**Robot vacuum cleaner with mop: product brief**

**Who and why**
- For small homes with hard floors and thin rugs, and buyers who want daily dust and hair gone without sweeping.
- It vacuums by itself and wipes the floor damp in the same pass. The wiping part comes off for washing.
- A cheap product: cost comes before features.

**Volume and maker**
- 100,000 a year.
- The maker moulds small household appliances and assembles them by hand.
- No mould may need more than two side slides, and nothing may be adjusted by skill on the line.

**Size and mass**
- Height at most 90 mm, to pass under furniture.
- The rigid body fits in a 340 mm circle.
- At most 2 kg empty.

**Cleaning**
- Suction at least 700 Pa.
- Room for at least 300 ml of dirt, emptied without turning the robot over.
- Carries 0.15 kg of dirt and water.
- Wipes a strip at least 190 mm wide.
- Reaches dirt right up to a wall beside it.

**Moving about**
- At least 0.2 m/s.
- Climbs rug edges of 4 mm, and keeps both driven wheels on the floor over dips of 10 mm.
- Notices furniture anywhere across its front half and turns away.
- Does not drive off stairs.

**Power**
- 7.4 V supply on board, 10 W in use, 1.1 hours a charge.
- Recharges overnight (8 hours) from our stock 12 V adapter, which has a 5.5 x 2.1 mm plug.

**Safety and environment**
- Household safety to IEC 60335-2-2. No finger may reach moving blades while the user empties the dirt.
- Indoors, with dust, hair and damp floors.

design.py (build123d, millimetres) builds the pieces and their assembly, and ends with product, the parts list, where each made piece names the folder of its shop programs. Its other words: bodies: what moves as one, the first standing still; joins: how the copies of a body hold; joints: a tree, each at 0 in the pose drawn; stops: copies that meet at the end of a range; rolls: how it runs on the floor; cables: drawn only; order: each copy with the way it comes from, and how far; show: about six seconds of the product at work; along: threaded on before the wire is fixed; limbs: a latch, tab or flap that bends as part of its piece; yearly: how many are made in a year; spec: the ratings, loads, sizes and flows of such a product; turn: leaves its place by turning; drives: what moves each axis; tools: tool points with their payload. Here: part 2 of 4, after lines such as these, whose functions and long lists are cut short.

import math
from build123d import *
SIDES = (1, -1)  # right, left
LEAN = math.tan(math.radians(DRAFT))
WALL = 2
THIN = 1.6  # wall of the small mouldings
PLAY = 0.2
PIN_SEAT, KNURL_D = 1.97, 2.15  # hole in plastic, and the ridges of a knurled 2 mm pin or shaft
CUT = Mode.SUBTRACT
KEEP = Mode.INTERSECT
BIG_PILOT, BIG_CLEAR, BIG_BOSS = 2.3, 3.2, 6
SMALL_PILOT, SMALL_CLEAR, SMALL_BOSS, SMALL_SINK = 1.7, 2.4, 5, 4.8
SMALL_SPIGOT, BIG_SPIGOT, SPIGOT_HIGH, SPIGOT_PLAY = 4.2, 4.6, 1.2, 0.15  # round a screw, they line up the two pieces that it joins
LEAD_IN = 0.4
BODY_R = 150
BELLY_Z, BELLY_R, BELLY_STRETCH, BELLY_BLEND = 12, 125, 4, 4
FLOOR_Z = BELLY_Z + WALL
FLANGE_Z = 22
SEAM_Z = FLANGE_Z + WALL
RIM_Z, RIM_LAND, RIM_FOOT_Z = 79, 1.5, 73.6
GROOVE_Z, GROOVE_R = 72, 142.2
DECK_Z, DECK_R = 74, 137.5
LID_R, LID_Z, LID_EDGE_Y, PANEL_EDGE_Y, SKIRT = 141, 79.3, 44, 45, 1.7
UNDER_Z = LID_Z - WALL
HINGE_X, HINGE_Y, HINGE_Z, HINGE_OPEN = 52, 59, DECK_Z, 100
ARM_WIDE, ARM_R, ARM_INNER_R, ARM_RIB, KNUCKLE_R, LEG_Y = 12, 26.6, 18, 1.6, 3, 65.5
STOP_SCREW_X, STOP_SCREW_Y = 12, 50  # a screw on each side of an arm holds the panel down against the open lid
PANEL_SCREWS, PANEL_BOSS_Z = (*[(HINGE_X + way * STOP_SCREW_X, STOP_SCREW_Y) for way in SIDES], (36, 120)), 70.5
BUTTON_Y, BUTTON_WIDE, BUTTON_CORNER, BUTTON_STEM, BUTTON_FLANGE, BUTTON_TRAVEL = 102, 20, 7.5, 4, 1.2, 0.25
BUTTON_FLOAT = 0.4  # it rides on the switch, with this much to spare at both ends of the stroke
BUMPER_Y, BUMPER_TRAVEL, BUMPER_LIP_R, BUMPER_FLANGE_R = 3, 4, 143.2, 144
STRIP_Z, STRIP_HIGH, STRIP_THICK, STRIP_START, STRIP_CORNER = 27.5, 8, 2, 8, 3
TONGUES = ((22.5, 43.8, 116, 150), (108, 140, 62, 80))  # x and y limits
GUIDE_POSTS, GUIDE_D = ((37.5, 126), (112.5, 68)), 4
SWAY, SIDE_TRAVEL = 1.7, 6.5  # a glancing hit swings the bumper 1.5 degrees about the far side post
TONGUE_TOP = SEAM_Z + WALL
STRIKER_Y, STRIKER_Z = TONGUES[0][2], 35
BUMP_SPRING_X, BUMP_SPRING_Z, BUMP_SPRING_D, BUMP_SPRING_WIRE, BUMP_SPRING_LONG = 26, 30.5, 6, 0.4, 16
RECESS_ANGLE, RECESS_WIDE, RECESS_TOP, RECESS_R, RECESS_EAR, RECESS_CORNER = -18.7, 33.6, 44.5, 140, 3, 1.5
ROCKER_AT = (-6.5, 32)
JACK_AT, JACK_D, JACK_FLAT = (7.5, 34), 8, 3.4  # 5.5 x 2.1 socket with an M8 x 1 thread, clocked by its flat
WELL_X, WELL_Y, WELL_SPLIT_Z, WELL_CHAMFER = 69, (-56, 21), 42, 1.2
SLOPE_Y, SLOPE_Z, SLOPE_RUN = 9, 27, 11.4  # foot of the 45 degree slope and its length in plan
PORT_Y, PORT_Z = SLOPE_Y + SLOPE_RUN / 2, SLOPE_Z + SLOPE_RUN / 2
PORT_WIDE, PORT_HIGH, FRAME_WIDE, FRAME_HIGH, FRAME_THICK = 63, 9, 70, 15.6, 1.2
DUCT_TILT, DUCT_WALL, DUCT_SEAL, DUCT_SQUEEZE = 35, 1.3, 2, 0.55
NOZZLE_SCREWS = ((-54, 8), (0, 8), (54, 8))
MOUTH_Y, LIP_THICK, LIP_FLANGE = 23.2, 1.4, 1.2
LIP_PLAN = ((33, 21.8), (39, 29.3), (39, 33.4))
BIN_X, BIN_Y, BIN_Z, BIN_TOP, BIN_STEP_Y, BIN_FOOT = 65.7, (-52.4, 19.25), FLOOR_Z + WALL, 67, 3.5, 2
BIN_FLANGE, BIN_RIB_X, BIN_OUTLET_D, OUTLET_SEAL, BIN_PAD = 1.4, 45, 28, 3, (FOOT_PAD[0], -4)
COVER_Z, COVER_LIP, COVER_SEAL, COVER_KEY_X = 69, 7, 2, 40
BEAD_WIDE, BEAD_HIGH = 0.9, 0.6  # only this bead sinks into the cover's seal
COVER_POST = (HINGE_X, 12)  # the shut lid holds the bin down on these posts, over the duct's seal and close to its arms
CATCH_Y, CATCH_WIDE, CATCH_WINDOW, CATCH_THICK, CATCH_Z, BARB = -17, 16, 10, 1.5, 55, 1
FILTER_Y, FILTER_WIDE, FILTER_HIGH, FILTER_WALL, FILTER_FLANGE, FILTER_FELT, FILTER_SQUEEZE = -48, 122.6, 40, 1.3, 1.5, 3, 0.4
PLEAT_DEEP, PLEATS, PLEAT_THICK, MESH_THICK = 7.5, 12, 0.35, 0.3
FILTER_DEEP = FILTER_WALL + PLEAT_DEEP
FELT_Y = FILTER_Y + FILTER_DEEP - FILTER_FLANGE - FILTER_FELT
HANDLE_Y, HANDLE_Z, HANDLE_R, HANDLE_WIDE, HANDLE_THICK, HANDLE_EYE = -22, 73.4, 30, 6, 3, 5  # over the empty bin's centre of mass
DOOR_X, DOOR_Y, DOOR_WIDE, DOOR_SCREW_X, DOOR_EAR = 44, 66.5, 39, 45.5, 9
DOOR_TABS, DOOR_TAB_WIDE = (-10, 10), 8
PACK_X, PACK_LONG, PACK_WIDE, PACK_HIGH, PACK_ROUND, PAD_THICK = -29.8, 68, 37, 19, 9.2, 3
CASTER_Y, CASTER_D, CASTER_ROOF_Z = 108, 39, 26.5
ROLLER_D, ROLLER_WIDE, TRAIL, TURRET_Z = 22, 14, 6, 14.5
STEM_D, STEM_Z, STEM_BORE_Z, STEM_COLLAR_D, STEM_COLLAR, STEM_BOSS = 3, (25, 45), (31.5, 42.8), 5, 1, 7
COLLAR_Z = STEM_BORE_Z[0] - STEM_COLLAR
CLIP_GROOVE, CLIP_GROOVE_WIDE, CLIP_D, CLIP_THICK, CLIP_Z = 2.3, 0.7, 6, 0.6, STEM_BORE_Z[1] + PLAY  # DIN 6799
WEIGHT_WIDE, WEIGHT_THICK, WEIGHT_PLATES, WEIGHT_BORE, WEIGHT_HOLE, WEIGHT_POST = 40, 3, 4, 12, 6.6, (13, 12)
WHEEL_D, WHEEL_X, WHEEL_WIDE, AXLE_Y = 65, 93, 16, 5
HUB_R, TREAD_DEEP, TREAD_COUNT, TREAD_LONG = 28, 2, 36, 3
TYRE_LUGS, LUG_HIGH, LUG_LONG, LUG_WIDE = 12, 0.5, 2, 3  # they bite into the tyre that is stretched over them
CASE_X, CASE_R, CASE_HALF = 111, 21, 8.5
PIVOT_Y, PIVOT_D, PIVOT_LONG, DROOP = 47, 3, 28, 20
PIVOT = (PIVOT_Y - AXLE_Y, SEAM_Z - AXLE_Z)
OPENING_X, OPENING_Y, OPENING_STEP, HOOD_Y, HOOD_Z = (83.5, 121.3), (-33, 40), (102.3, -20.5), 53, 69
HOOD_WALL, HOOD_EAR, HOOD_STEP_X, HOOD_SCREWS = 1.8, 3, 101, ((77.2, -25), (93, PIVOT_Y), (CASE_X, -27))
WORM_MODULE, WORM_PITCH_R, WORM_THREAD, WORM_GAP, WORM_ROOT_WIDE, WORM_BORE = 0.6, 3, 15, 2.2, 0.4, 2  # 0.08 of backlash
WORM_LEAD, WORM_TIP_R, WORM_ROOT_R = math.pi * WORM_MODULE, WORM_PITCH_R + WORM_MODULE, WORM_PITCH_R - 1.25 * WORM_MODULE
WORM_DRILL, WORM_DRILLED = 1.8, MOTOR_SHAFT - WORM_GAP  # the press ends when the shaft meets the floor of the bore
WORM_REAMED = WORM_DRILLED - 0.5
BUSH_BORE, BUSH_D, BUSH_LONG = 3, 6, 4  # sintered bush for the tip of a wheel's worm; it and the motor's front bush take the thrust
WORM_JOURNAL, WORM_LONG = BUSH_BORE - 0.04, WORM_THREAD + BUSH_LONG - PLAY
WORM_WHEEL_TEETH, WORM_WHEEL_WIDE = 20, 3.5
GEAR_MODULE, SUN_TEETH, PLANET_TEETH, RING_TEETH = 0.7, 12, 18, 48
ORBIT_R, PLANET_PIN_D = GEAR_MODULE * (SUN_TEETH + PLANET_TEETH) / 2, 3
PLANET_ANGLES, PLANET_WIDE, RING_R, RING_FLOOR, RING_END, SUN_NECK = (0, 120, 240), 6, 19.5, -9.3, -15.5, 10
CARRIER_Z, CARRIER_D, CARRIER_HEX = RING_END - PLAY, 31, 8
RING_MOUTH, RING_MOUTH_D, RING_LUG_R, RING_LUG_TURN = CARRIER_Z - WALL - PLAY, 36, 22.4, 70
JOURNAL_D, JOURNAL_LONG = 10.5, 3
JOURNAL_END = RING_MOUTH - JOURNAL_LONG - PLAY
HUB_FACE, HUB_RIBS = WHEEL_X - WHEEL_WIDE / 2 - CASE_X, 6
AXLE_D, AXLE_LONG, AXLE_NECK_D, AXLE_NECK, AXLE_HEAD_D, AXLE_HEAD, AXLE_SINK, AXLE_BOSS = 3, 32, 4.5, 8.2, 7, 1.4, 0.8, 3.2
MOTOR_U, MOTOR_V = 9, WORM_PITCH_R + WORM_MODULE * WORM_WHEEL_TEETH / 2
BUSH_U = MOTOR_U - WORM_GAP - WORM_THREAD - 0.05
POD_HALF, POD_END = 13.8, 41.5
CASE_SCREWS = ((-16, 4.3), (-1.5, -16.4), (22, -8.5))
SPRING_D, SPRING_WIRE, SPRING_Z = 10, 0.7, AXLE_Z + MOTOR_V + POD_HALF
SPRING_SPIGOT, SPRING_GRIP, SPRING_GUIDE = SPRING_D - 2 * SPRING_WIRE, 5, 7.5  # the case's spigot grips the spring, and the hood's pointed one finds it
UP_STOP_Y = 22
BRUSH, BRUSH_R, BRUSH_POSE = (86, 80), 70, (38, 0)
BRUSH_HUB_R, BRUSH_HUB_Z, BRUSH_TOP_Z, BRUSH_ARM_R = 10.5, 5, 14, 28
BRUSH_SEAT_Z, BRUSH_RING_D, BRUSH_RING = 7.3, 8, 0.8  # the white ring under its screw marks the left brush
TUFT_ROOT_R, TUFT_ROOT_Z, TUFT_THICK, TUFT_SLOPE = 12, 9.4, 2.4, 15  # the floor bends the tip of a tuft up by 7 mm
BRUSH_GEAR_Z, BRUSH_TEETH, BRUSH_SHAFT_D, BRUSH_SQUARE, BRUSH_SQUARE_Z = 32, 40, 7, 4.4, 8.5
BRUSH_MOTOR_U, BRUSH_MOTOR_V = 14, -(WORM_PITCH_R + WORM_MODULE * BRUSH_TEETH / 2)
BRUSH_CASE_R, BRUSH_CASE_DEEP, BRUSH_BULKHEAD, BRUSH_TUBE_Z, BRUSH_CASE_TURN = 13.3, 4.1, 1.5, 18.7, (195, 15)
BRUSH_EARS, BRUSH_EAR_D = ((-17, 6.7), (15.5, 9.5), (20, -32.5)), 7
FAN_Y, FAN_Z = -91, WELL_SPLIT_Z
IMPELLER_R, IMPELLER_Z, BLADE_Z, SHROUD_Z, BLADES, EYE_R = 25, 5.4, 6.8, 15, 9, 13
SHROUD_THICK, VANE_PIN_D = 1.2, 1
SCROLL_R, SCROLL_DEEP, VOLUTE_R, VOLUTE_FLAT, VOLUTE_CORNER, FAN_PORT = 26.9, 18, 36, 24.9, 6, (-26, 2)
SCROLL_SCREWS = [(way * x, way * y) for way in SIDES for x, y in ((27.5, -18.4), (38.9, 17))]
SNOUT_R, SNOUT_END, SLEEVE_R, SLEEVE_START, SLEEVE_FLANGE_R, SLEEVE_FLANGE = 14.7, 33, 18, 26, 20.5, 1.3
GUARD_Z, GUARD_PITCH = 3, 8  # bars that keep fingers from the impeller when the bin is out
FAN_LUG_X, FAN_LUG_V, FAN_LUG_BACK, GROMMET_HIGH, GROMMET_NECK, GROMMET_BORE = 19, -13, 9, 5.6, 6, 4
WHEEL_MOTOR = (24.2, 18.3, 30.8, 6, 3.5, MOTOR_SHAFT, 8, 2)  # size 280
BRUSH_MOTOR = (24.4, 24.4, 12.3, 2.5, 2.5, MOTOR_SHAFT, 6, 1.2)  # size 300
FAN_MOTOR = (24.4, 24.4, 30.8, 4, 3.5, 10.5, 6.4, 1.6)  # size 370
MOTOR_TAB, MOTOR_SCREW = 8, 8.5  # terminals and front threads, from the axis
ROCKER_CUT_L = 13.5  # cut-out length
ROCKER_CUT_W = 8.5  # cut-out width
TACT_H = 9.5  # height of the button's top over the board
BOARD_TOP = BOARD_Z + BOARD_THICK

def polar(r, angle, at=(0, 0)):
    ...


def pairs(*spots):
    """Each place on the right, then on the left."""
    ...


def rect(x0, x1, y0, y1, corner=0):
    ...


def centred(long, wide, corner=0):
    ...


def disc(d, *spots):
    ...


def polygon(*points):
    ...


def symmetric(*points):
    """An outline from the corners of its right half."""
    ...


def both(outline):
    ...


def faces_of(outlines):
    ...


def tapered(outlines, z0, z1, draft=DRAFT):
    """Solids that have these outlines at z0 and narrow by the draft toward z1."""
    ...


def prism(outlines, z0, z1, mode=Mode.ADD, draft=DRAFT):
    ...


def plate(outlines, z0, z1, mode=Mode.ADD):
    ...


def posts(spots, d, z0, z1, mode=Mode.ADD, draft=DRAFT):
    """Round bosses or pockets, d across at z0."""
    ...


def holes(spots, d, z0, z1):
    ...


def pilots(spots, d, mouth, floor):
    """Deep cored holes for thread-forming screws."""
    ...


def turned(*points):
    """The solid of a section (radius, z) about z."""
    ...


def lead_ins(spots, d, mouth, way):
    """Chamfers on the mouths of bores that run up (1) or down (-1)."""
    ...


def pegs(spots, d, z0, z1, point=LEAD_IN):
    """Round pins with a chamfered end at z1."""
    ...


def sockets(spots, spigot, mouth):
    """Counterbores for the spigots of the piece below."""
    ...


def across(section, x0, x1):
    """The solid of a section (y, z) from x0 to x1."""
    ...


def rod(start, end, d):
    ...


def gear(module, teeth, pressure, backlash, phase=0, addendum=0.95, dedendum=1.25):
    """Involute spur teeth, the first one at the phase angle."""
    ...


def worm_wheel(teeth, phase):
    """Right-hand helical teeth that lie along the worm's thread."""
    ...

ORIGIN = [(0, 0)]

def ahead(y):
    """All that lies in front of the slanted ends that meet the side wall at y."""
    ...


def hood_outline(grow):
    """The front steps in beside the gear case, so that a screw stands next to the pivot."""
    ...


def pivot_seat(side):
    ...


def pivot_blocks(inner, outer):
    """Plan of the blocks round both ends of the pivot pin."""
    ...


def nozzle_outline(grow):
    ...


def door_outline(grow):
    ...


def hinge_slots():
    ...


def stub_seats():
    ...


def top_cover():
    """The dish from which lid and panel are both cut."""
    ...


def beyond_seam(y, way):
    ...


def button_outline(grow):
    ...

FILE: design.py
def make_front_panel():
    with BuildPart() as panel:
        add(top_cover())
        lip = rect(-127, 127, PANEL_EDGE_Y - 1, PANEL_EDGE_Y + THIN) - hinge_slots()
        prism(lip, UNDER_Z, DECK_Z)
        add(beyond_seam(PANEL_EDGE_Y, -1), mode=CUT)
        add(across(polygon((PANEL_EDGE_Y - 0.5, LID_Z - 1), (PANEL_EDGE_Y + 1, LID_Z + 0.5), (PANEL_EDGE_Y - 0.5, LID_Z + 0.5)), -BODY_R, BODY_R), mode=CUT)
        # Saddles that close the hinge seats, with ribs to the edge that stops the arms and to the screws beside it
        arm = ARM_WIDE / 2 + 0.3
        saddle = rect(arm, arm + 2.4, HINGE_Y - 4, HINGE_Y + 4) + rect(arm, arm + THIN, PANEL_EDGE_Y + 0.2, HINGE_Y) + rect(arm, STOP_SCREW_X, STOP_SCREW_Y - THIN / 2, STOP_SCREW_Y + THIN / 2)
        prism([Pos(side * HINGE_X, 0) * half for side in SIDES for half in both(saddle)], UNDER_Z, DECK_Z)
        add(stub_seats(), mode=CUT)
        posts(pairs(*PANEL_SCREWS), SMALL_BOSS, UNDER_Z, PANEL_BOSS_Z)
        holes(pairs(*PANEL_SCREWS), SMALL_PILOT, PANEL_BOSS_Z, UNDER_Z)
        plate(Pos(0, BUTTON_Y) * button_outline(0.3), UNDER_Z, LID_Z, CUT)
    return panel.part


def make_button():
    with BuildPart() as button:
        plate(button_outline(1.5), -BUTTON_FLOAT - BUTTON_FLANGE, -BUTTON_FLOAT)
        plate(button_outline(0), -BUTTON_FLOAT, WALL + 0.3)
        fillet(button.edges().group_by(Axis.Z)[-1], 0.5)
        plate(button_outline(-1.5), -BUTTON_FLOAT - BUTTON_FLANGE, 0.7, CUT)
        posts(ORIGIN, BUTTON_STEM, 0.7, BOARD_TOP + TACT_H - UNDER_Z)
    return button.part


def behind_bumper(y):
    return tapered(rect(-180, 180, -180, 180) - ahead(y), RIM_Z + 1, SEAM_Z - 1)[0]


def make_bumper():
    top_r = BODY_R - (RIM_Z - SEAM_Z) * LEAN
    with BuildPart() as bumper:
        add(turned((BUMPER_LIP_R + 0.55, SEAM_Z), (BODY_R, SEAM_Z), (top_r, RIM_Z - 0.4), (top_r - 0.4, RIM_Z), (top_r - RIM_LAND, RIM_Z), (BUMPER_LIP_R, RIM_FOOT_Z)))
        add(behind_bumper(0.6), mode=CUT)
        with BuildPart(mode=CUT):
            add(turned((0, SEAM_Z), (BODY_R - WALL, SEAM_Z), (top_r - WALL + 0.03, RIM_Z - 4.5), (top_r - WALL - 1, RIM_Z - 4.5), (BUMPER_LIP_R + 1.3, GROOVE_Z), (0, GROOVE_Z)))
            add(behind_bumper(0.6 + WALL), mode=CUT)
    return bumper.part


def make_bumper_flange():
    inner = BODY_R - WALL - 0.05
    slots = [half for (x, y), play, travel in zip(GUIDE_POSTS, (SWAY, PLAY), (BUMPER_TRAVEL, SIDE_TRAVEL))
             for half in both(Pos(x, y + travel / 2) * centred(GUIDE_D + 2 * play, GUIDE_D + travel, GUIDE_D / 2))]
    x0, x1 = TONGUES[0][:2]
    with BuildPart() as flange:
        plate((disc(2 * BODY_R) - disc(2 * BUMPER_FLANGE_R)) & ahead(0), FLANGE_Z, SEAM_Z)
        plate((disc(2 * inner) - disc(2 * inner - 2.6)) & ahead(3), SEAM_Z, TONGUE_TOP)
        # Slotted tongues, with the strikers and spring spigots on the front pair
        with BuildPart():
            plate([half & disc(2 * inner - 1) for tongue in TONGUES for half in both(Pos(0, -BUMPER_Y) * rect(*tongue))], SEAM_Z, TONGUE_TOP)
            plate([Pos(0, -BUMPER_Y) * slot for slot in slots], SEAM_Z, TONGUE_TOP, CUT)
        prism(both(Pos(0, STRIKER_Y - BUMPER_Y) * rect(x0, x1, 0, WALL)), TONGUE_TOP, STRIKER_Z)
        add([rod((x, y + 1, BUMP_SPRING_Z), (x, y - 6, BUMP_SPRING_Z), 4) for x, y in pairs((BUMP_SPRING_X, STRIKER_Y - BUMPER_Y))])
    return flange.part


STRIP_R = BODY_R - (STRIP_Z + STRIP_HIGH / 2 - SEAM_Z) * LEAN


def make_bumper_strip():
    with BuildPart() as strip:
        with BuildSketch(Plane.XZ.rotated((0, 0, STRIP_START))):
            with Locations((STRIP_R + STRIP_THICK / 2, STRIP_HIGH / 2)):
                Rectangle(STRIP_THICK, STRIP_HIGH)
        revolve(axis=Axis.Z, revolution_arc=180 - 2 * STRIP_START)
        fillet(strip.edges().sort_by(SortBy.LENGTH)[:4], STRIP_CORNER)
    return strip.part


def coil(d, wire, long):
    with BuildPart() as spring:
        plate(disc(d) - disc(d - 2 * wire), 0, long)
    return spring.part


def make_bumper_spring():
    return coil(BUMP_SPRING_D, BUMP_SPRING_WIRE, BUMP_SPRING_LONG)


def jack_outline(grow):
    return disc(JACK_D + 2 * grow) & rect(-JACK_D, JACK_D, -JACK_FLAT - grow, JACK_D)


def make_switch_housing():
    half, reach = RECESS_WIDE / 2, BODY_R - RECESS_R
    frame = rect(-half - THIN, half + THIN, 0, RECESS_TOP + THIN, RECESS_CORNER + THIN) & rect(-BODY_R, BODY_R, SEAM_Z, RIM_Z)
    with BuildPart() as housing:
        plate(frame, -THIN, 0)
        plate(rect(-half - THIN - RECESS_EAR, half + THIN + RECESS_EAR, SEAM_Z, SEAM_Z + 12), -THIN, 0)
        with BuildPart():
            prism(frame, 0, reach + 1)
            prism(rect(-half, half, SEAM_Z - 5, RECESS_TOP, RECESS_CORNER), reach + 1, 0, CUT)
            add(rod((0, 0, -RECESS_R), (0, RIM_Z, -RECESS_R), 2 * BODY_R + 0.2), mode=KEEP)
        plate(Pos(ROCKER_AT) * centred(ROCKER_CUT_W, ROCKER_CUT_L + PLAY), -THIN, 0, CUT)
        plate(Pos(JACK_AT) * jack_outline(PLAY / 2), -THIN, 0, CUT)
    return housing.part


def make_nozzle_plate():
    with BuildPart() as nozzle:
        plate(nozzle_outline(-PLAY), 0, WALL)
        plate(symmetric(*LIP_PLAN), 0, WALL, CUT)
        holes(NOZZLE_SCREWS, SMALL_CLEAR, 0, WALL)
        holes(NOZZLE_SCREWS, SMALL_SINK, 0, 1)
    return nozzle.part


def make_scraper_lip():
    (heel_x, heel_y), (wing_x, wing_y), (_, front) = LIP_PLAN
    blade = symmetric(*LIP_PLAN) - Pos(0, LIP_THICK) * symmetric((heel_x - 0.7, heel_y), (wing_x + 3.3, wing_y + 5), (wing_x + 3.3, front + 5))
    with BuildPart() as lip:
        plate(rect(-wing_x - 2, wing_x + 2, heel_y - 2, front + 1.6, 1.5), WALL, WALL + LIP_FLANGE)
        plate(symmetric(*LIP_PLAN), 0, WALL)
        prism(blade, 0, -BELLY_Z, draft=2)  # it thins to an edge that wipes the floor
        plate(rect(-PORT_WIDE / 2, PORT_WIDE / 2, MOUTH_Y, MOUTH_Y + PORT_HIGH), 0, WALL + LIP_FLANGE, CUT)
    return lip.part


DUCT_PLACE = Location((0, PORT_Y, PORT_Z), (DUCT_TILT, 0, 0))
DUCT_FACE = Plane.XY.rotated((45 - DUCT_TILT, 0, 0))
DUCT_FOOT = Plane.XY.rotated((-DUCT_TILT, 0, 0)).offset(FLOOR_Z + LIP_FLANGE - PLAY - PORT_Z)


def make_duct():
    with BuildPart() as duct:
        prism(centred(PORT_WIDE + 2 * DUCT_WALL, PORT_HIGH + 2 * DUCT_WALL, 2), 2, -28)
        split(bisect_by=DUCT_FACE, keep=Keep.BOTTOM)
        split(bisect_by=DUCT_FOOT, keep=Keep.TOP)
        add(DUCT_FACE * tapered(centred(FRAME_WIDE, FRAME_HIGH), 0, FRAME_THICK, 0)[0] & tapered(centred(FRAME_WIDE + 1, FRAME_HIGH - 0.7), -5, 5, 0)[0])
        prism(centred(PORT_WIDE, PORT_HIGH, 1), 3, -28, CUT)
    return duct.part


def make_duct_seal():
    with BuildPart() as seal:
        plate(centred(FRAME_WIDE, FRAME_HIGH - 0.4, 1) - centred(PORT_WIDE, PORT_HIGH, 1), 0, DUCT_SEAL)
    return seal.part


def make_battery_door():
    tab_x = -DOOR_X + PLAY
    hook = polygon((tab_x, WALL), (tab_x + 1.4, WALL), (tab_x + 1.4, WALL + 1.6), (tab_x - 2.2, WALL + 1.6), (tab_x - 2.2, WALL + 0.6), (tab_x - 1.6, WALL + PLAY), (tab_x, WALL + PLAY))
    with BuildPart() as door:
        plate(door_outline(-PLAY), 0, WALL)
        for y in DOOR_TABS:
            with BuildSketch(Plane.XZ.offset(-DOOR_Y - y)):
                add(hook)
            extrude(amount=DOOR_TAB_WIDE / 2, both=True)
        holes([(DOOR_SCREW_X, DOOR_Y)], SMALL_CLEAR, 0, WALL)
        holes([(DOOR_SCREW_X, DOOR_Y)], SMALL_SINK, 0, 1)
    return door.part


def make_battery_pad():
    with BuildPart() as pad:
        plate(centred(50, 30, 2), 0, PAD_THICK)
    return pad.part


def make_caster_turret():
    centre, r, roof = (0, -TRAIL), ROLLER_D / 2, ROLLER_D + 0.8

    def pocket(grow):
        return disc(ROLLER_D + 1.2 + 2 * grow, centre) & centred(ROLLER_WIDE + 1 + 2 * grow, 60)

    with BuildPart() as turret:
        posts(ORIGIN, CASTER_D - 1.4, TURRET_Z, TURRET_Z + THIN, draft=0)
        prism(pocket(1.15), TURRET_Z + THIN, roof + THIN)
        with Locations((*centre, r)):
            Sphere(r + 0.3, arc_size2=0, align=(Align.CENTER, Align.CENTER, Align.MAX))
        posts([centre], ROLLER_D + 0.6 + 2 * (TURRET_Z - r) * LEAN, TURRET_Z, r)
        posts(ORIGIN, STEM_BOSS, roof + 1, COLLAR_Z)
        prism(pocket(0), -1, roof, CUT)
        holes(ORIGIN, STEM_D - 0.02, roof + THIN, COLLAR_Z)
        lead_ins(ORIGIN, STEM_D - 0.02, COLLAR_Z, -1)
        add(rod((-15, -TRAIL, r), (15, -TRAIL, r), PIN_SEAT), mode=CUT)
    return turret.part


STEM_PROFILE = ((0, STEM_Z[0]), (STEM_D / 2 - 0.3, STEM_Z[0]), (STEM_D / 2, STEM_Z[0] + LEAD_IN), (STEM_D / 2, COLLAR_Z), (STEM_COLLAR_D / 2, COLLAR_Z), (STEM_COLLAR_D / 2, STEM_BORE_Z[0]),
                (STEM_D / 2, STEM_BORE_Z[0]), (STEM_D / 2, STEM_Z[1] - LEAD_IN), (STEM_D / 2 - LEAD_IN, STEM_Z[1]), (0, STEM_Z[1]))


def make_caster_stem():
    with BuildPart() as stem:
        add(turned(*STEM_PROFILE))
        plate(disc(STEM_D + 1) - disc(CLIP_GROOVE), CLIP_Z, CLIP_Z + CLIP_GROOVE_WIDE, CUT)
    return stem.part


def make_nose_weight():
    with BuildPart() as weight:
        plate(centred(WEIGHT_WIDE, WEIGHT_WIDE, 3), 0, WEIGHT_THICK)
        holes(ORIGIN, WEIGHT_BORE, 0, WEIGHT_THICK)
        holes(pairs(*[(WEIGHT_POST[0], way * WEIGHT_POST[1]) for way in SIDES]), WEIGHT_HOLE, 0, WEIGHT_THICK)
    return weight.part


def make_caster_roller():
    half = ROLLER_WIDE / 2
    with BuildPart() as roller:
        Sphere(ROLLER_D / 2)
        plate(disc(ROLLER_D + 2), -half, half, KEEP)
        for way in SIDES:
            add(turned((2.6, way * half), (2.7, way), (7.1, way), (7.2, way * half)), mode=CUT)
        holes(ORIGIN, 2.2, -half, half)
    return roller.part


def case_outline():
    """Side view of a wheel's gear case: gear chamber, motor pod and pivot lug."""
    u, v = PIVOT
    lug = disc(8, PIVOT) + rect(u - 4, u + 4, v, v + 5)
    return disc(2 * CASE_R) + rect(-6, POD_END, MOTOR_V - POD_HALF, MOTOR_V + POD_HALF) + lug + disc(SMALL_SINK + 2.8, CASE_SCREWS[2]) + rect(0, CASE_SCREWS[2][0] + SMALL_SINK / 2 + 1.4, CASE_SCREWS[2][1], 0)


def motor_window():
    return rect(MOTOR_U - 0.1, MOTOR_U + WHEEL_MOTOR[2] + 0.1, MOTOR_V - 10, MOTOR_V + 10)


def spring_spigot(d, long, point):
    return turned((0, -0.5), (d / 2, -0.5), (d / 2, long - 2 * point), (d / 2 - point, long), (0, long))


def case_half():
    """What both halves share; the split is at z = 0 and the cheek above it."""
    d, _, long, _, _, _, boss, _ = WHEEL_MOTOR
    cheek, motor_end = CASE_HALF - THIN, MOTOR_U + long + 0.1
    chamber = (disc(2 * (CASE_R - THIN)) & rect(-30, MOTOR_U - THIN, -30, 30)) + (disc(2 * (CASE_R - THIN)) & rect(0, 30, -30, MOTOR_V - POD_HALF))
    with BuildPart() as half:
        plate(case_outline(), cheek, CASE_HALF)
        prism(case_outline(), cheek, 0)
        prism([chamber, rect(MOTOR_U - 0.1, motor_end, MOTOR_V - d / 2, MOTOR_V + d / 2)], 0, cheek, CUT)
        prism(motor_window(), 0, CASE_HALF, CUT)
        add(rod((MOTOR_U - THIN - 1, MOTOR_V, 0), (POD_END + 1, MOTOR_V, 0), boss + 0.1), mode=CUT)
        plate([Pos(POD_END - 1, MOTOR_V + way * MOTOR_TAB) * centred(3, 1.6) for way in SIDES], 0, 1.8, CUT)
        # Two ribs hold the bush, and the second backs it
        prism([Pos(u, MOTOR_V) * centred(wide, BUSH_D + 2.8) for u, wide in ((BUSH_U - 0.75, 1.5), (BUSH_U - BUSH_LONG - 0.1, 2.4))], cheek, 0)
        add(rod((BUSH_U + 1, MOTOR_V, 0), (BUSH_U - BUSH_LONG, MOTOR_V, 0), BUSH_D - 0.02), mode=CUT)
        with BuildPart():
            add(Location((0, MOTOR_V + POD_HALF, 0), (-90, 0, 0)) * spring_spigot(SPRING_SPIGOT, SPRING_GRIP, 1))
            split(bisect_by=Plane.XY, keep=Keep.TOP)
        posts([PIVOT], PIVOT_D + 0.3, 0, CASE_HALF, CUT)
    return half.part


def case_bosses(d):
    """The two screw bosses in the gear chamber, run out to its wall."""
    return [Rot(0, 0, math.degrees(math.atan2(v, u))) * (disc(d, (math.hypot(u, v), 0)) + (rect(math.hypot(u, v), CASE_R, -d / 2, d / 2) & disc(2 * CASE_R - 1))) for u, v in CASE_SCREWS[:2]]


def make_right_outer_case():
    cheek = CASE_HALF - THIN
    with BuildPart() as case:
        add(case_half())
        posts(ORIGIN, 7.2, cheek, AXLE_BOSS)
        holes(ORIGIN, AXLE_D + 0.15, AXLE_BOSS, cheek + 0.2)
        lead_ins(ORIGIN, AXLE_D + 0.15, AXLE_BOSS, 1)
        prism(case_bosses(SMALL_SINK + 2.8), cheek, 0)
        posts(CASE_SCREWS, SMALL_SINK, CASE_HALF, SPIGOT_HIGH + THIN, CUT)
        holes(CASE_SCREWS, SMALL_CLEAR, 0, SPIGOT_HIGH + THIN)
        sockets(CASE_SCREWS, SMALL_SPIGOT, 0)
    return case.part


def ring_screws(turn=0):
    return [polar(RING_LUG_R, turn + 120 * k) for k in range(3)]


def ring_lugs(turn=0):
    lug = disc(SMALL_BOSS, (RING_LUG_R, 0)) + rect(RING_R - 1, RING_LUG_R, -SMALL_BOSS / 2, SMALL_BOSS / 2)
    return [Rot(0, 0, turn + 120 * k) * lug for k in range(3)]


def make_right_inner_case():
    cheek = THIN - CASE_HALF
    with BuildPart() as case:
        add(case_half().mirror(Plane.XY))
        posts(ORIGIN, 2 * RING_R, -CASE_HALF, RING_MOUTH, draft=1)
        prism([lug - disc(2 * RING_R - 1) for lug in ring_lugs(RING_LUG_TURN)], -CASE_HALF, RING_MOUTH)
        plate([lug - disc(2 * CASE_R - 1) for lug in ring_lugs(RING_LUG_TURN)], -CASE_HALF, cheek)
        plate(gear(GEAR_MODULE, RING_TEETH, 25, -0.08, 180 / RING_TEETH, 1.2, 0.85), RING_END, RING_FLOOR, CUT)
        # The mouth takes the cover's spigot, and its cone chamfers the teeth
        add(turned((0, RING_MOUTH), (RING_MOUTH_D / 2 + 0.03, RING_MOUTH), (RING_MOUTH_D / 2 - 0.02, RING_END), (CARRIER_D / 2, RING_END + 0.7), (0, RING_END + 0.7)), mode=CUT)
        holes(ring_screws(RING_LUG_TURN), SMALL_PILOT, RING_MOUTH, RING_MOUTH + 7)
        prism(motor_window(), 0, RING_FLOOR, CUT)
        holes(ORIGIN, SUN_NECK + 0.5, RING_FLOOR, cheek)
        prism(case_bosses(SMALL_BOSS + 1.4), cheek, 0)
        pegs(CASE_SCREWS, SMALL_SPIGOT, 0, SPIGOT_HIGH)
        holes(CASE_SCREWS, SMALL_PILOT, cheek, SPIGOT_HIGH)
    return case.part


def make_ring_cover():
    with BuildPart() as cover:
        plate(disc(2 * RING_R - 0.2) + ring_lugs(), -THIN, 0)
        # Its spigot has play, and six crush ribs centre it in the ring
        pegs(ORIGIN, RING_MOUTH_D - 2 * PLAY, 0, WALL - PLAY)
        pegs([polar(RING_MOUTH_D / 2 - 0.5, 60 * k) for k in range(6)], 1, 0, WALL - PLAY, 0.3)
        holes(ORIGIN, RING_MOUTH_D - 3, 0, WALL)
        posts(ORIGIN, JOURNAL_D + 4, -THIN, -JOURNAL_LONG, draft=0)
        holes(ORIGIN, JOURNAL_D + PLAY, -JOURNAL_LONG, 0)
        lead_ins(ORIGIN, JOURNAL_D + PLAY, 0, -1)
        holes(ring_screws(), SMALL_CLEAR, -THIN, 0)
    return cover.part


def left(piece):
    with BuildPart() as other:
        add(piece.mirror(Plane.YZ))
    return other.part


def make_left_outer_case():
    return left(make_right_outer_case())


def make_left_inner_case():
    return left(make_right_inner_case())


def hood_wire_slot(grow):
    return Plane.XZ * tapered(Pos(CASE_X, 0) * symmetric((5.4 + grow, SEAM_Z - 1), (5 + grow, 52 + grow)), -HOOD_Y + 2, -HOOD_Y - 4, 0)[0]


def make_right_wheel_hood():
    def slopes(grow):
        return [across(polygon((y, 38 + grow), (y + way * 40, 78 + grow), (y, 78 + grow)), 0, BODY_R) for y, way in ((-45, 1), (68.5, -1))]

    ears = [Location((*spot, 0), (0, 0, turn)) * (disc(7.4) + rect(0, long, -3.7, 3.7)) for spot, turn, long in zip(HOOD_SCREWS, (0, 0, 90), (5.6, 7, 5.6))]
    with BuildPart() as hood:
        prism(hood_outline(HOOD_WALL), SEAM_Z, HOOD_Z + THIN)
        plate(ears, SEAM_Z, SEAM_Z + HOOD_EAR)
        prism(pivot_blocks(HOOD_STEP_X - 1, OPENING_X[1] + 1), SEAM_Z, SEAM_Z + PIVOT_D / 2 + HOOD_EAR)
        with BuildPart(mode=CUT):
            prism(hood_outline(0), SEAM_Z, HOOD_Z)
            add(slopes(0), mode=CUT)
        # Spring spigot and upper stop
        add(Location((CASE_X, AXLE_Y, HOOD_Z), (180, 0, 0)) * turned((0, 0), (3.9, 0), (3.8, SPRING_GUIDE - 5), (1.5, SPRING_GUIDE), (0, SPRING_GUIDE)))
        posts([(CASE_X, AXLE_Y)], 4.6, HOOD_Z + THIN, HOOD_Z - SPRING_GUIDE / 2, CUT)
        prism(Pos(CASE_X, UP_STOP_Y) * (rect(-CASE_HALF, CASE_HALF + 2.2, -0.8, 0.8) + rect(-CASE_HALF, -CASE_HALF + THIN, -4, 4)), HOOD_Z, SPRING_Z)
        add(pivot_seat(1), mode=CUT)
        add(slopes(THIN * math.sqrt(2)), mode=CUT)
        add(hood_wire_slot(0), mode=CUT)
        holes(HOOD_SCREWS, BIG_CLEAR, SEAM_Z, SEAM_Z + HOOD_EAR)
        holes(HOOD_SCREWS, BIG_BOSS, SEAM_Z + HOOD_EAR, SEAM_Z + HOOD_EAR + 2)
        sockets(HOOD_SCREWS, BIG_SPIGOT, SEAM_Z)
    return hood.part


def make_left_wheel_hood():
    return left(make_right_wheel_hood())


def make_wheel_spring():
    return coil(SPRING_D, SPRING_WIRE, HOOD_Z - SPRING_Z)


def hexagon(flats):
    with BuildSketch() as outline:
        RegularPolygon(flats / 2, 6, major_radius=False)
    return outline.sketch

def make_wheel_hub():
    socket, middle = JOURNAL_END - HUB_FACE, WHEEL_WIDE / 2
    lugs = [Rot(0, 0, 360 * k / TYRE_LUGS) * rect(HUB_R - 1, HUB_R + LUG_HIGH, -LUG_LONG / 2, LUG_LONG / 2) for k in range(TYRE_LUGS)]
    with BuildPart() as hub:
        for way in SIDES:
            posts(ORIGIN, 2 * HUB_R + 0.2, middle, middle + way * middle, draft=1)
            prism(lugs, middle, middle + way * LUG_WIDE / 2, draft=2)
        posts(ORIGIN, 2 * (HUB_R - THIN) + 0.2, WHEEL_WIDE, WALL, CUT, 1)
        plate([Rot(0, 0, 360 * (k + 0.5) / HUB_RIBS) * rect(CARRIER_HEX / 2 + 1.5, HUB_R - 1, -0.6, 0.6) for k in range(HUB_RIBS)], WALL, WALL + 1.8)
        posts(ORIGIN, CARRIER_HEX + 5.4, WALL, socket)
        plate(hexagon(CARRIER_HEX + 0.04), WALL, socket, CUT)
        prism(hexagon(CARRIER_HEX + 0.04 + 2 * LEAD_IN), socket, socket - LEAD_IN, CUT, 45)
        holes(ORIGIN, AXLE_NECK_D + 0.3, 0, WALL)
        holes(ORIGIN, AXLE_HEAD_D + 0.6, 0, AXLE_SINK)
    return hub.part


def make_tyre():
    base, half = WHEEL_D / 2 - TREAD_DEEP, WHEEL_WIDE / 2
    with BuildPart() as tyre:
        plate(disc(2 * base), -half, half)
        plate(disc(2 * base + 1.6), -0.6, 0.6)
        for way, shift in ((1, 0), (-1, 0.5)):
            with BuildSketch() as blocks:
                with PolarLocations(base, TREAD_COUNT, 360 * shift / TREAD_COUNT):
                    Rectangle(3 * TREAD_DEEP, TREAD_LONG)
                Circle(WHEEL_D / 2, mode=KEEP)
            plate(blocks.sketch, 0, way * half)
        holes(ORIGIN, 2 * HUB_R - 1.1, -half, half)  # stretched over the hub
    return tyre.part


PLANET_PINS = [polar(ORBIT_R, angle) for angle in PLANET_ANGLES]


def make_carrier():
    shoulder, end = JOURNAL_END - CARRIER_Z, HUB_FACE + WALL - CARRIER_Z
    with BuildPart() as carrier:
        posts(ORIGIN, CARRIER_D, 0, -WALL, draft=0)
        pegs(PLANET_PINS, PLANET_PIN_D, 0, PLANET_WIDE + PLAY, 0.8)
        pegs(ORIGIN, JOURNAL_D, -WALL, shoulder, 0.3)
        plate(hexagon(CARRIER_HEX), shoulder, end)
        posts(ORIGIN, AXLE_NECK_D - 0.02, end, 0, CUT, 0)
        lead_ins(ORIGIN, AXLE_NECK_D - 0.02, end, 1)
    return carrier.part


def tooth_ends(tip, low, high):
    """Keeps a gear below high, with its teeth chamfered at that end."""
    return turned((0, low), (tip + 1, low), (tip + 1, high - math.copysign(1.2, high - low)), (tip - 1.4, high), (0, high))


def make_planet():
    with BuildPart() as planet:
        plate(gear(GEAR_MODULE, PLANET_TEETH, 25, 0.08, 180 / PLANET_TEETH, 0.9), 0, PLANET_WIDE)
        add(tooth_ends(GEAR_MODULE * (PLANET_TEETH / 2 + 0.9), 0, PLANET_WIDE), mode=KEEP)
        add(turned((2.8, PLANET_WIDE), (2.9, 1.6), (4.1, 1.6), (4.2, PLANET_WIDE)), mode=CUT)
        holes(ORIGIN, PLANET_PIN_D + PLAY, 0, PLANET_WIDE)
        lead_ins(ORIGIN, PLANET_PIN_D + PLAY, 0, 1)
    return planet.part


def make_sun_wheel():
    half, shoulder, end = WORM_WHEEL_WIDE / 2, RING_FLOOR - 0.1, CARRIER_Z + 0.15
    # The sun's teeth have draft: they thin by 0.07 a side toward their free end
    sections = [Pos(0, 0, z) * faces_of(gear(GEAR_MODULE, SUN_TEETH, 25, 0.02 + 2 * less, 0, 0.9 - less / GEAR_MODULE, 1.2 + less / GEAR_MODULE))[0].wire() for z, less in ((shoulder, 0), (end, 0.07))]
    with BuildPart() as wheel:
        add(Solid.make_loft(sections, True))
        add(tooth_ends(GEAR_MODULE * (SUN_TEETH / 2 + 0.9), shoulder, end), mode=KEEP)
        posts(ORIGIN, SUN_NECK, -half, shoulder, draft=0.9)
        add(worm_wheel(WORM_WHEEL_TEETH, 90))
        posts(ORIGIN, 6.4, half, AXLE_BOSS - 0.1, draft=0)
        # It runs on the axle at the worm's end, and the planets centre its other end
        posts(ORIGIN, AXLE_D + 0.46, CARRIER_Z, AXLE_BOSS, CUT, 0.55)
        lead_ins(ORIGIN, AXLE_D + 0.3, end, 1)
    return wheel.part


def make_worm():
    flank = (WORM_TIP_R + 0.1 - WORM_ROOT_R) * math.tan(math.radians(20)) + WORM_ROOT_WIDE / 2
    section = Plane.XZ * polygon((WORM_ROOT_R, -WORM_ROOT_WIDE / 2), (WORM_TIP_R + 0.1, -flank), (WORM_TIP_R + 0.1, flank), (WORM_ROOT_R, WORM_ROOT_WIDE / 2))
    groove = Solid.sweep(section.face(), Wire(Edge.make_helix(WORM_LEAD, WORM_LEAD, WORM_PITCH_R)), is_frenet=True)
    with BuildPart() as worm:
        add(turned((0, 0), (WORM_TIP_R - 0.4, 0), (WORM_TIP_R, 0.4), (WORM_TIP_R, WORM_THREAD), (0, WORM_THREAD)).rotate(Axis.Z, 90))
        for turn in range(-1, math.ceil(WORM_THREAD / WORM_LEAD) + 1):
            add(Pos(0, 0, turn * WORM_LEAD) * groove, mode=CUT)
        pegs(ORIGIN, WORM_JOURNAL, WORM_THREAD, WORM_LONG, 0.3)
        holes(ORIGIN, WORM_DRILL, 0, WORM_DRILLED)
        holes(ORIGIN, WORM_BORE, 0, WORM_REAMED)
        posts(ORIGIN, WORM_BORE + 0.6, 0, 0.4, CUT, 45)
    return worm.part


AXLE_PROFILE = ((0, -AXLE_HEAD), (AXLE_HEAD_D / 2 - 0.3, -AXLE_HEAD), (AXLE_HEAD_D / 2, 0.3 - AXLE_HEAD), (AXLE_HEAD_D / 2, 0), (AXLE_NECK_D / 2, 0), (AXLE_NECK_D / 2, AXLE_NECK),
                (AXLE_D / 2, AXLE_NECK + 1.3), (AXLE_D / 2, AXLE_LONG - 0.5), (AXLE_D / 2 - 0.4, AXLE_LONG), (0, AXLE_LONG))


def make_axle():
    with BuildPart() as axle:
        add(turned(*AXLE_PROFILE))
    return axle.part


def brush_case_half(ears):
    """What base and cap share; the split is at z = 0 and the floor below it."""
    d, _, long, _, _, _, boss, _ = BRUSH_MOTOR
    v, end, worm_end = BRUSH_MOTOR_V, BRUSH_MOTOR_U + long, BRUSH_MOTOR_U - WORM_GAP - WORM_LONG - 0.6

    def chamber(grow):
        return disc(2 * (BRUSH_CASE_R + grow)) + rect(worm_end - grow, BRUSH_MOTOR_U - BRUSH_BULKHEAD + grow / 2, v - 4.1 - grow, -4)

    def barrel(front, rear, across_it):
        return rod((front, v, 0), (rear, v, 0), across_it) & tapered(rect(front, rear, v - d, v + d), 0, -d)[0]

    with BuildPart() as half:
        prism(chamber(THIN), 0, -BRUSH_CASE_DEEP - THIN)
        add(barrel(BRUSH_MOTOR_U - BRUSH_BULKHEAD, end + THIN + 0.1, d + 2 * THIN))
        plate([disc(BRUSH_EAR_D, (x, y), (x, y + 3) if y < v else (x * 0.87, y * 0.87)) for x, y in BRUSH_EARS], -ears, 0)
        prism(chamber(0), 0, -BRUSH_CASE_DEEP, CUT)
        add([barrel(BRUSH_MOTOR_U - 0.11, end + 0.15, d), rod((BRUSH_MOTOR_U - 2, v, 0), (end, v, 0), boss + 0.1), rod((end - 1, v, 0), (end + 3, v, 0), d - 4.4)], mode=CUT)
        add(rod((BRUSH_MOTOR_U - 2, v - MOTOR_SCREW, 0), (end, v - MOTOR_SCREW, 0), 2.2), mode=CUT)
    return half.part


def make_brush_case():
    with BuildPart() as case:
        add(brush_case_half(THIN))
        holes(BRUSH_EARS, SMALL_SPIGOT + SPIGOT_PLAY, -THIN, 0)
        posts(ORIGIN, BRUSH_SHAFT_D + 3.4, -BRUSH_CASE_DEEP - 1, BRUSH_TUBE_Z - BRUSH_GEAR_Z)
        posts(ORIGIN, BRUSH_SHAFT_D + PLAY, -BRUSH_CASE_DEEP, BRUSH_TUBE_Z - BRUSH_GEAR_Z, CUT)
        lead_ins(ORIGIN, BRUSH_SHAFT_D + PLAY, -BRUSH_CASE_DEEP, -1)
    return case.part


def make_brush_cap():
    with BuildPart() as cap:
        add(brush_case_half(SPIGOT_HIGH + THIN).mirror(Plane.XY))
        holes(BRUSH_EARS, SMALL_CLEAR, 0, SPIGOT_HIGH + THIN)
        sockets(BRUSH_EARS, SMALL_SPIGOT, 0)
        posts(ORIGIN, 9.2, BRUSH_CASE_DEEP + 1, 9.4)
        posts(ORIGIN, 6.2, BRUSH_CASE_DEEP, 8, CUT)
        lead_ins(ORIGIN, 6.2, BRUSH_CASE_DEEP, 1)
    return cap.part


def make_brush_gear():
    half, hub, shoulder, end = WORM_WHEEL_WIDE / 2, BRUSH_CASE_DEEP - 0.1, BRUSH_TOP_Z - BRUSH_GEAR_Z, BRUSH_SQUARE_Z - BRUSH_GEAR_Z
    with BuildPart() as wheel:
        add(worm_wheel(BRUSH_TEETH, -90))
        plate(disc(19) - disc(9), 0, half, CUT)
        posts(ORIGIN, 9.6, -half, -hub, draft=0)
        posts(ORIGIN, 9, half, hub, draft=0)
        posts(ORIGIN, 6, hub, 7.5)
        posts(ORIGIN, BRUSH_SHAFT_D, -hub, shoulder)
        prism(centred(BRUSH_SQUARE, BRUSH_SQUARE), shoulder, end)
        posts(ORIGIN, 3.4, 7.5, shoulder + 2, CUT)
        holes(ORIGIN, SMALL_PILOT, end, shoulder + 2)
    return wheel.part


def make_felt_washer():
    with BuildPart() as washer:
        plate(disc(14) - disc(BRUSH_SHAFT_D - 0.2), 0, 2)
    return washer.part


TUFT_PLACES = [Rot(0, 0, angle) * Location((TUFT_ROOT_R, 0, TUFT_ROOT_Z), (0, TUFT_SLOPE, 0)) for angle in (0, 120, 240)]


def blade(*sections):
    """A flat taper along x through ellipses (x, z, wide, thick)."""
    return Solid.make_loft([Wire(Edge.make_ellipse(wide / 2, thick / 2, Plane((x, 0, z), (0, 1, 0), (1, 0, 0)))) for x, z, wide, thick in sections], True)


def tuft(bend):
    """Its root lies in the hub's arm, and the rest curves up by bend at the tip."""
    root, long = BRUSH_ARM_R - TUFT_ROOT_R + 1, BRUSH_R - TUFT_ROOT_R
    steps = [k / 4 for k in range(5)] if bend else [0, 1]
    return blade((0, 0, 3, TUFT_THICK), *[(root + s * (long - root), bend * s * s * (3 - s) / 2, 3.6 + 3.9 * s, TUFT_THICK) for s in steps])


def make_bristle_tuft():
    slope = math.radians(TUFT_SLOPE)
    with BuildPart() as bristles:  # as it lies on the floor
        add(tuft(((BRUSH_R - TUFT_ROOT_R) * math.sin(slope) - TUFT_ROOT_Z) / math.cos(slope) + TUFT_THICK / 2))
    return bristles.part


def make_brush_hub():
    widest = TUFT_ROOT_Z + (TUFT_ROOT_R - BRUSH_HUB_R) * math.tan(math.radians(TUFT_SLOPE))
    with BuildPart() as hub:
        with BuildSketch(Plane.XZ):
            with BuildLine():
                Polyline((BRUSH_HUB_R, widest), (BRUSH_HUB_R - 0.1, BRUSH_TOP_Z), (0, BRUSH_TOP_Z), (0, BRUSH_HUB_Z), (5.5, BRUSH_HUB_Z))
                RadiusArc((5.5, BRUSH_HUB_Z), (BRUSH_HUB_R, widest), -5.5)
            make_face()
        revolve(axis=Axis.Z)
        add([place * blade((-3.5, 0, 6.4, 4.4), (BRUSH_ARM_R - TUFT_ROOT_R + 1, 0, 7.4, 4.6)) for place in TUFT_PLACES])
        plate(disc(2 * BRUSH_ARM_R - 1), 0, BRUSH_TOP_Z, KEEP)
        add([place * tuft(0) for place in TUFT_PLACES], mode=CUT)
        add(turned((4.6, BRUSH_TOP_Z), (4.7, 8.7), (8, 8.7), (8.7, 9.5), (8.8, BRUSH_TOP_Z)), mode=CUT)
        prism(centred(BRUSH_SQUARE + 0.1, BRUSH_SQUARE + 0.1), BRUSH_TOP_Z, BRUSH_SQUARE_Z, CUT)
        holes(ORIGIN, SMALL_CLEAR, BRUSH_HUB_Z, BRUSH_SQUARE_Z)
        holes(ORIGIN, BRUSH_RING_D + 0.3, BRUSH_HUB_Z, BRUSH_SEAT_Z)
    return hub.part


def volute(grow):
    r, wide, flat, shift = SCROLL_R + grow, VOLUTE_R + grow, VOLUTE_FLAT + grow, VOLUTE_R - SCROLL_R
    corner, tongue = Vector(-math.sqrt(wide ** 2 - (flat - shift) ** 2), -flat), Vector(-math.sqrt(r ** 2 - flat ** 2), -flat)
    with BuildSketch() as outline:
        with BuildLine():
            for way in SIDES:
                RadiusArc((0, way * r), way * corner, -wide)
                Line(way * corner, way * tongue)
                RadiusArc(way * tongue, (0, -way * r), -r)
        make_face()
        fillet(outline.vertices().sort_by_distance((0, 0))[-2:], VOLUTE_CORNER + grow)
    return outline.sketch


def fan_ports():
    return [Rot(0, 0, turn) * (volute(-0.3) & rect(-2 * VOLUTE_R, FAN_PORT[0], -VOLUTE_R, FAN_PORT[1])) for turn in (0, 180)]


def fan_lug_holes(d=GROMMET_NECK):
    return [rod((x, FAN_LUG_V + 1.2, -FAN_LUG_BACK), (x, FAN_LUG_V - 60, -FAN_LUG_BACK), d) for x in (FAN_LUG_X, -FAN_LUG_X)]


def make_fan_scroll():
    with BuildPart() as scroll:
        prism(volute(THIN), 0, SCROLL_DEEP, draft=0.9)
        posts(SCROLL_SCREWS, SMALL_BOSS + 0.4, 0, SCROLL_DEEP, draft=0.9)
        prism(volute(0.15), SCROLL_DEEP, WALL, CUT, 0.9)
        plate(fan_ports(), 0, WALL, CUT)
        pilots(SCROLL_SCREWS, SMALL_PILOT, SCROLL_DEEP, SCROLL_DEEP - 6)
        posts(SCROLL_SCREWS, 2.8, 0, SCROLL_DEEP - 6 - THIN, CUT)
        prism(both(Pos(FAN_LUG_X, FAN_LUG_V) * centred(13, THIN + 0.2)), 0, -FAN_LUG_BACK - 6)
        add(fan_lug_holes(), mode=CUT)
        holes(ORIGIN, FAN_MOTOR[6] + 0.1, 0, WALL)
        holes(pairs((MOTOR_SCREW, 0)), 3.4, 0, WALL)
    return scroll.part


def make_fan_cover():
    with BuildPart() as cover:
        prism(volute(0.1), 0, -SPIGOT_HIGH, draft=15)  # this lip centres it in the scroll
        plate(volute(-1.1), -SPIGOT_HIGH, 0, CUT)
        plate(volute(THIN) + disc(SMALL_BOSS + 0.2, *SCROLL_SCREWS), 0, THIN)
        posts(ORIGIN, 2 * (SNOUT_R + THIN + 0.1), THIN, SNOUT_END - SCROLL_DEEP)
        posts(ORIGIN, 2 * SNOUT_R + 0.3, SNOUT_END - SCROLL_DEEP, GUARD_Z, CUT)
        holes(ORIGIN, 2 * SNOUT_R, 0, GUARD_Z)
        plate([Pos(k * GUARD_PITCH, 0) * centred(1.4, 40) & disc(2 * SNOUT_R + 1) for k in (-1, 0, 1)], GUARD_Z, GUARD_Z + 3)
        holes(SCROLL_SCREWS, SMALL_CLEAR, 0, THIN)
    return cover.part


CAMBER = RadiusArc(polar(EYE_R + 0.8, -3), polar(IMPELLER_R - 1, -45), 22)  # swept back; the fan turns the way the scroll opens
VANE_PINS = [tuple((CAMBER @ 0.6).rotate(Axis.Z, 360 * k / BLADES))[:2] for k in range(BLADES)]  # they centre the shroud for welding


def make_impeller():
    with BuildSketch() as vane:
        SlotArc(CAMBER, 1.4)
    with BuildPart() as impeller:
        posts(ORIGIN, 2 * IMPELLER_R, IMPELLER_Z, BLADE_Z, draft=0)
        posts(ORIGIN, 6, IMPELLER_Z, 2.6, draft=0)
        posts(ORIGIN, 7.6, BLADE_Z, FAN_MOTOR[5] + THIN, draft=15)
        prism([Rot(0, 0, 360 * k / BLADES) * vane.sketch for k in range(BLADES)], BLADE_Z, SHROUD_Z, draft=1)
        posts(VANE_PINS, VANE_PIN_D, SHROUD_Z, SHROUD_Z + SHROUD_THICK, draft=0)
        holes(ORIGIN, PIN_SEAT, 0, FAN_MOTOR[5])  # the press ends on its floor
        lead_ins(ORIGIN, PIN_SEAT, 2.6, 1)
    return impeller.part


def make_impeller_shroud():
    with BuildPart() as shroud:
        add(turned((EYE_R, 0), (IMPELLER_R, 0), (IMPELLER_R, SHROUD_THICK), (EYE_R + 1.8, SHROUD_THICK), (EYE_R + 1.25, 1.8), (EYE_R + 1.2, 4), (EYE_R + 0.05, 4)))
        holes(VANE_PINS, VANE_PIN_D + 0.1, 0, SHROUD_THICK)
    return shroud.part


def make_fan_sleeve():
    wall, bore = WELL_Y[0] + 0.6 - FAN_Y, SNOUT_R + THIN - 0.35
    with BuildPart() as sleeve:
        add(turned((bore, SLEEVE_START), (SLEEVE_R, SLEEVE_START), (SLEEVE_R + 0.1, wall), (SLEEVE_FLANGE_R, wall), (SLEEVE_FLANGE_R, wall + 0.7), (SLEEVE_FLANGE_R - 1.4, wall + SLEEVE_FLANGE),
                   (SNOUT_R + 0.5, wall + SLEEVE_FLANGE), (SNOUT_R, wall), (SNOUT_R, SNOUT_END), (bore - 0.1, SNOUT_END)))
    return sleeve.part


BIN_RISE = SLOPE_Z - SLOPE_Y + (FRAME_THICK + DUCT_SEAL - DUCT_SQUEEZE) * math.sqrt(2)  # z less y on the bin's slope
BIN_PORT_Y = PORT_Y - (FRAME_THICK + DUCT_SEAL - DUCT_SQUEEZE) / math.sqrt(2)
FILTER_TOP = COVER_Z - COVER_LIP
CATCH_X = BIN_X + BIN_FLANGE + 0.1  # inner face of the cover's catches


def bin_outline(grow):
    return rect(-BIN_X - grow, BIN_X + grow, BIN_Y[0] - grow, BIN_Y[1] + grow, 3 + grow)


def slope_under(y, rise, foot):
    """What lies under a 45 degree slope and ahead of a foot with a chamfer."""
    return across(polygon((y - 1.13 - foot, BIN_Z - 1), (y - 0.13, BIN_Z + foot), (y, y + rise), (30, 30 + rise), (30, BIN_Z - 1)), -BODY_R, BODY_R)


def bin_step(inward):
    return slope_under(BIN_STEP_Y - inward, BIN_RISE + inward * math.sqrt(2), BIN_FOOT + inward * math.sqrt(2))


def bin_outlet():
    return rod((0, BIN_Y[0] + THIN + 1, FAN_Z), (0, BIN_Y[0] - 60, FAN_Z), BIN_OUTLET_D)


def cover_key(wide):
    """A rib in the bin, and its notch in the lip, let the cover on only one way round."""
    return Pos(COVER_KEY_X, BIN_Y[1] - 2.3) * centred(wide, 2.6)


def make_bin():
    inside, flange_y = BIN_X - 1.2, FELT_Y + FILTER_FELT + FILTER_FLANGE
    # Guides lie before the filter's flange and keys behind its felt, so that it only goes in one way round
    guides = [*both(rect(BIN_X - THIN - 3.6, inside, flange_y + MESH_THICK, flange_y + MESH_THICK + 1.7)), *both(rect(FILTER_WIDE / 2 + 0.2, inside, FILTER_Y + 0.5, FILTER_Y + 2.2))]
    backs = both(rect(FILTER_WIDE / 2 - 1.9, FILTER_WIDE / 2 + 0.1, BIN_Y[0] + 0.9, FILTER_Y))
    # Ribs: two in front follow the well from top to foot, and the catches hook under two on each side
    ribs = both(rect(BIN_RIB_X - 1.1, BIN_RIB_X + 1.1, BIN_STEP_Y - BIN_FOOT - 1, BIN_Y[1] + BIN_FLANGE))
    hooks = [half for way in SIDES for half in both(Pos(0, CATCH_Y + way * 3.5) * rect(BIN_X - 1, BIN_X + BIN_FLANGE, -0.75, 0.75))]
    with BuildPart() as box:
        prism(bin_outline(0), BIN_TOP, BIN_Z)
        add(bin_step(0), mode=CUT)
        with BuildPart():
            prism(ribs, BIN_TOP, BIN_Z)
            add(slope_under(SLOPE_Y - 0.5, SLOPE_Z - SLOPE_Y + 0.7, 3 * BIN_FOOT), mode=CUT)
        prism(hooks, BIN_TOP, CATCH_Z)
        plate(bin_outline(BIN_FLANGE), BIN_TOP - THIN, BIN_TOP)
        plate(bin_outline(BEAD_WIDE / 2) - bin_outline(-BEAD_WIDE / 2), BIN_TOP, BIN_TOP + BEAD_HIGH)
        with BuildPart(mode=CUT):
            prism(bin_outline(-THIN), BIN_TOP, BIN_Z + THIN)
            add(bin_step(THIN), mode=CUT)
        prism(guides, BIN_Z + 1, BIN_Z + 16)
        prism(backs, BIN_Z + 1, FILTER_TOP - 1)
        with BuildPart():
            prism(cover_key(1.8), SLOPE_Z + SLOPE_RUN, BIN_TOP - 0.3)
            add(bin_step(THIN / 2), mode=CUT)
        plate(Pos(0, BIN_PORT_Y) * centred(PORT_WIDE - 1, 6), BIN_PORT_Y + BIN_RISE - 4, BIN_PORT_Y + BIN_RISE + 6, CUT)
        add(bin_outlet(), mode=CUT)
    return box.part


def make_outlet_seal():
    with BuildPart() as seal:  # sponge rubber, which presses with 8 N
        plate(disc(BIN_OUTLET_D + 10) - disc(BIN_OUTLET_D + 2), 0, OUTLET_SEAL)
    return seal.part


def make_cover_seal():
    with BuildPart() as seal:  # soft polyether foam; the bead sinks in with under 25 N
        plate(bin_outline(BIN_FLANGE) - bin_outline(-THIN - 0.1), 0, COVER_SEAL)
    return seal.part


def catch_window(side, reach):
    return across(rect(CATCH_Y - CATCH_WINDOW / 2, CATCH_Y + CATCH_WINDOW / 2, CATCH_Z, COVER_Z), side * (CATCH_X - BARB - 0.5), side * reach)


def handle_pin_holes(side, d):
    return rod((side * (HANDLE_R - HANDLE_WIDE - 1), HANDLE_Y, HANDLE_Z), (side * 120, HANDLE_Y, HANDLE_Z), d)


def make_bin_cover():
    top, outer = COVER_Z + THIN, CATCH_X + CATCH_THICK
    lug = disc(HANDLE_EYE + 0.6, (HANDLE_Y, HANDLE_Z)) + Pos(HANDLE_Y, 0) * symmetric((HANDLE_EYE / 2 + 0.5, top - 0.5), (HANDLE_EYE / 2 + 0.3, HANDLE_Z))
    barb = polygon((CATCH_X + 0.5, CATCH_Z), (CATCH_X - BARB, CATCH_Z), (CATCH_X - BARB, CATCH_Z - 0.5), (CATCH_X + 0.5, CATCH_Z - 3.1))
    with BuildPart() as cover:
        plate(bin_outline(BIN_FLANGE) + Pos(0, CATCH_Y) * centred(2 * outer, CATCH_WIDE), COVER_Z, top)
        with BuildPart():
            prism(bin_outline(-THIN - 0.1), COVER_Z, FILTER_TOP)
            prism(rect(-BIN_X + 3, BIN_X - 3, BIN_Y[0] + 3, BIN_Y[1] - 3), FILTER_TOP, COVER_Z, CUT)
            prism(cover_key(2.6), FILTER_TOP, BIN_TOP, CUT)
        # This rib seals on the filter's felt
        prism(Pos(0, FELT_Y + FILTER_FELT / 2) * centred(2 * BIN_X - 5, 1.3), COVER_Z, FILTER_TOP)
        posts(pairs(COVER_POST), 7, top, UNDER_Z - 0.1)
        posts(pairs(COVER_POST), 4.4, UNDER_Z - 0.1, top, CUT)
        # A loop catch at each end; a fingertip lifts it off with 3 N
        prism(both(Pos(0, CATCH_Y) * rect(CATCH_X, outer, -CATCH_WIDE / 2, CATCH_WIDE / 2)), COVER_Z, CATCH_Z - 4)
        add([catch_window(side, outer + 1) for side in SIDES], mode=CUT)
        with BuildSketch(Plane.XZ.offset(-CATCH_Y)):
            add(faces_of(both(barb)))
        extrude(amount=CATCH_WINDOW / 2 - 0.2, both=True)
        # Lugs and rests of the handle
        add([across(lug, side * (HANDLE_R + PLAY), side * (HANDLE_R + PLAY + 4)) & tapered(Pos(side * (HANDLE_R + PLAY + 2), HANDLE_Y) * centred(4, 20), top - 0.5, HANDLE_Z + 4)[0] for side in SIDES])
        add([handle_pin_holes(side, PIN_SEAT) for side in SIDES], mode=CUT)
        posts([(0, HANDLE_Y + way * (HANDLE_R - HANDLE_WIDE / 2)) for way in SIDES], 3, top, HANDLE_Z - HANDLE_THICK / 2, draft=0)
    return cover.part


def make_bin_handle():
    with BuildPart() as handle:
        plate((disc(2 * HANDLE_R - 0.4) - disc(2 * (HANDLE_R - HANDLE_WIDE) + 0.4)) & rect(-50, 50, -50, 0), -HANDLE_THICK / 2, HANDLE_THICK / 2)
        add([rod((side * (HANDLE_R - HANDLE_WIDE), 0, 0), (side * HANDLE_R, 0, 0), HANDLE_EYE) for side in SIDES])
        add(rod((-50, 0, 0), (50, 0, 0), 2.2), mode=CUT)
    return handle.part


def filter_outline(inward):
    """The section of the bin under the cover's rib, less a margin."""
    low, high = BIN_Z + THIN + inward, FILTER_TOP - inward
    return symmetric(*[(BIN_X - THIN - (BIN_TOP - z) * LEAN - inward, z) for z in (low, high)])


def filter_box(inward):
    return Pos(0, (BIN_Z + THIN + FILTER_TOP) / 2) * centred(FILTER_WIDE - 2 * inward, FILTER_HIGH - 2 * inward)


def make_filter_frame():
    flange, tab_top = FILTER_DEEP - FILTER_FLANGE, COVER_Z - 0.7
    with BuildPart() as frame:
        prism(filter_box(0), flange, 0)
        plate(filter_outline(0.8), flange, FILTER_DEEP)
        # The pull tab stands above the bin's rim
        plate(rect(-12, 12, FILTER_TOP - 2, tab_top, 1), flange, FILTER_DEEP)
        plate(rect(-11, 11, tab_top - 1.2, tab_top), FILTER_DEEP, FILTER_DEEP + 1)
        prism(filter_box(FILTER_WALL - 0.1), FILTER_DEEP, FILTER_WALL, CUT)
        plate(filter_box(FILTER_WALL + 1) - [rect(x - 1, x + 1, 0, RIM_Z) for x in (-22, 22)], 0, FILTER_WALL, CUT)
    return frame.part


def make_filter_felt():
    with BuildPart() as felt:  # a collar round the frame; its edge seals against the bin and the cover
        plate(filter_outline(-FILTER_SQUEEZE) - filter_box(0), 0, FILTER_FELT)
    return felt.part


def make_filter_screen():
    with BuildPart() as screen:  # polyester mesh with 0.2 mm openings, which keeps hair and fluff out of the pleats
        plate(filter_outline(1), 0, MESH_THICK)
    return screen.part
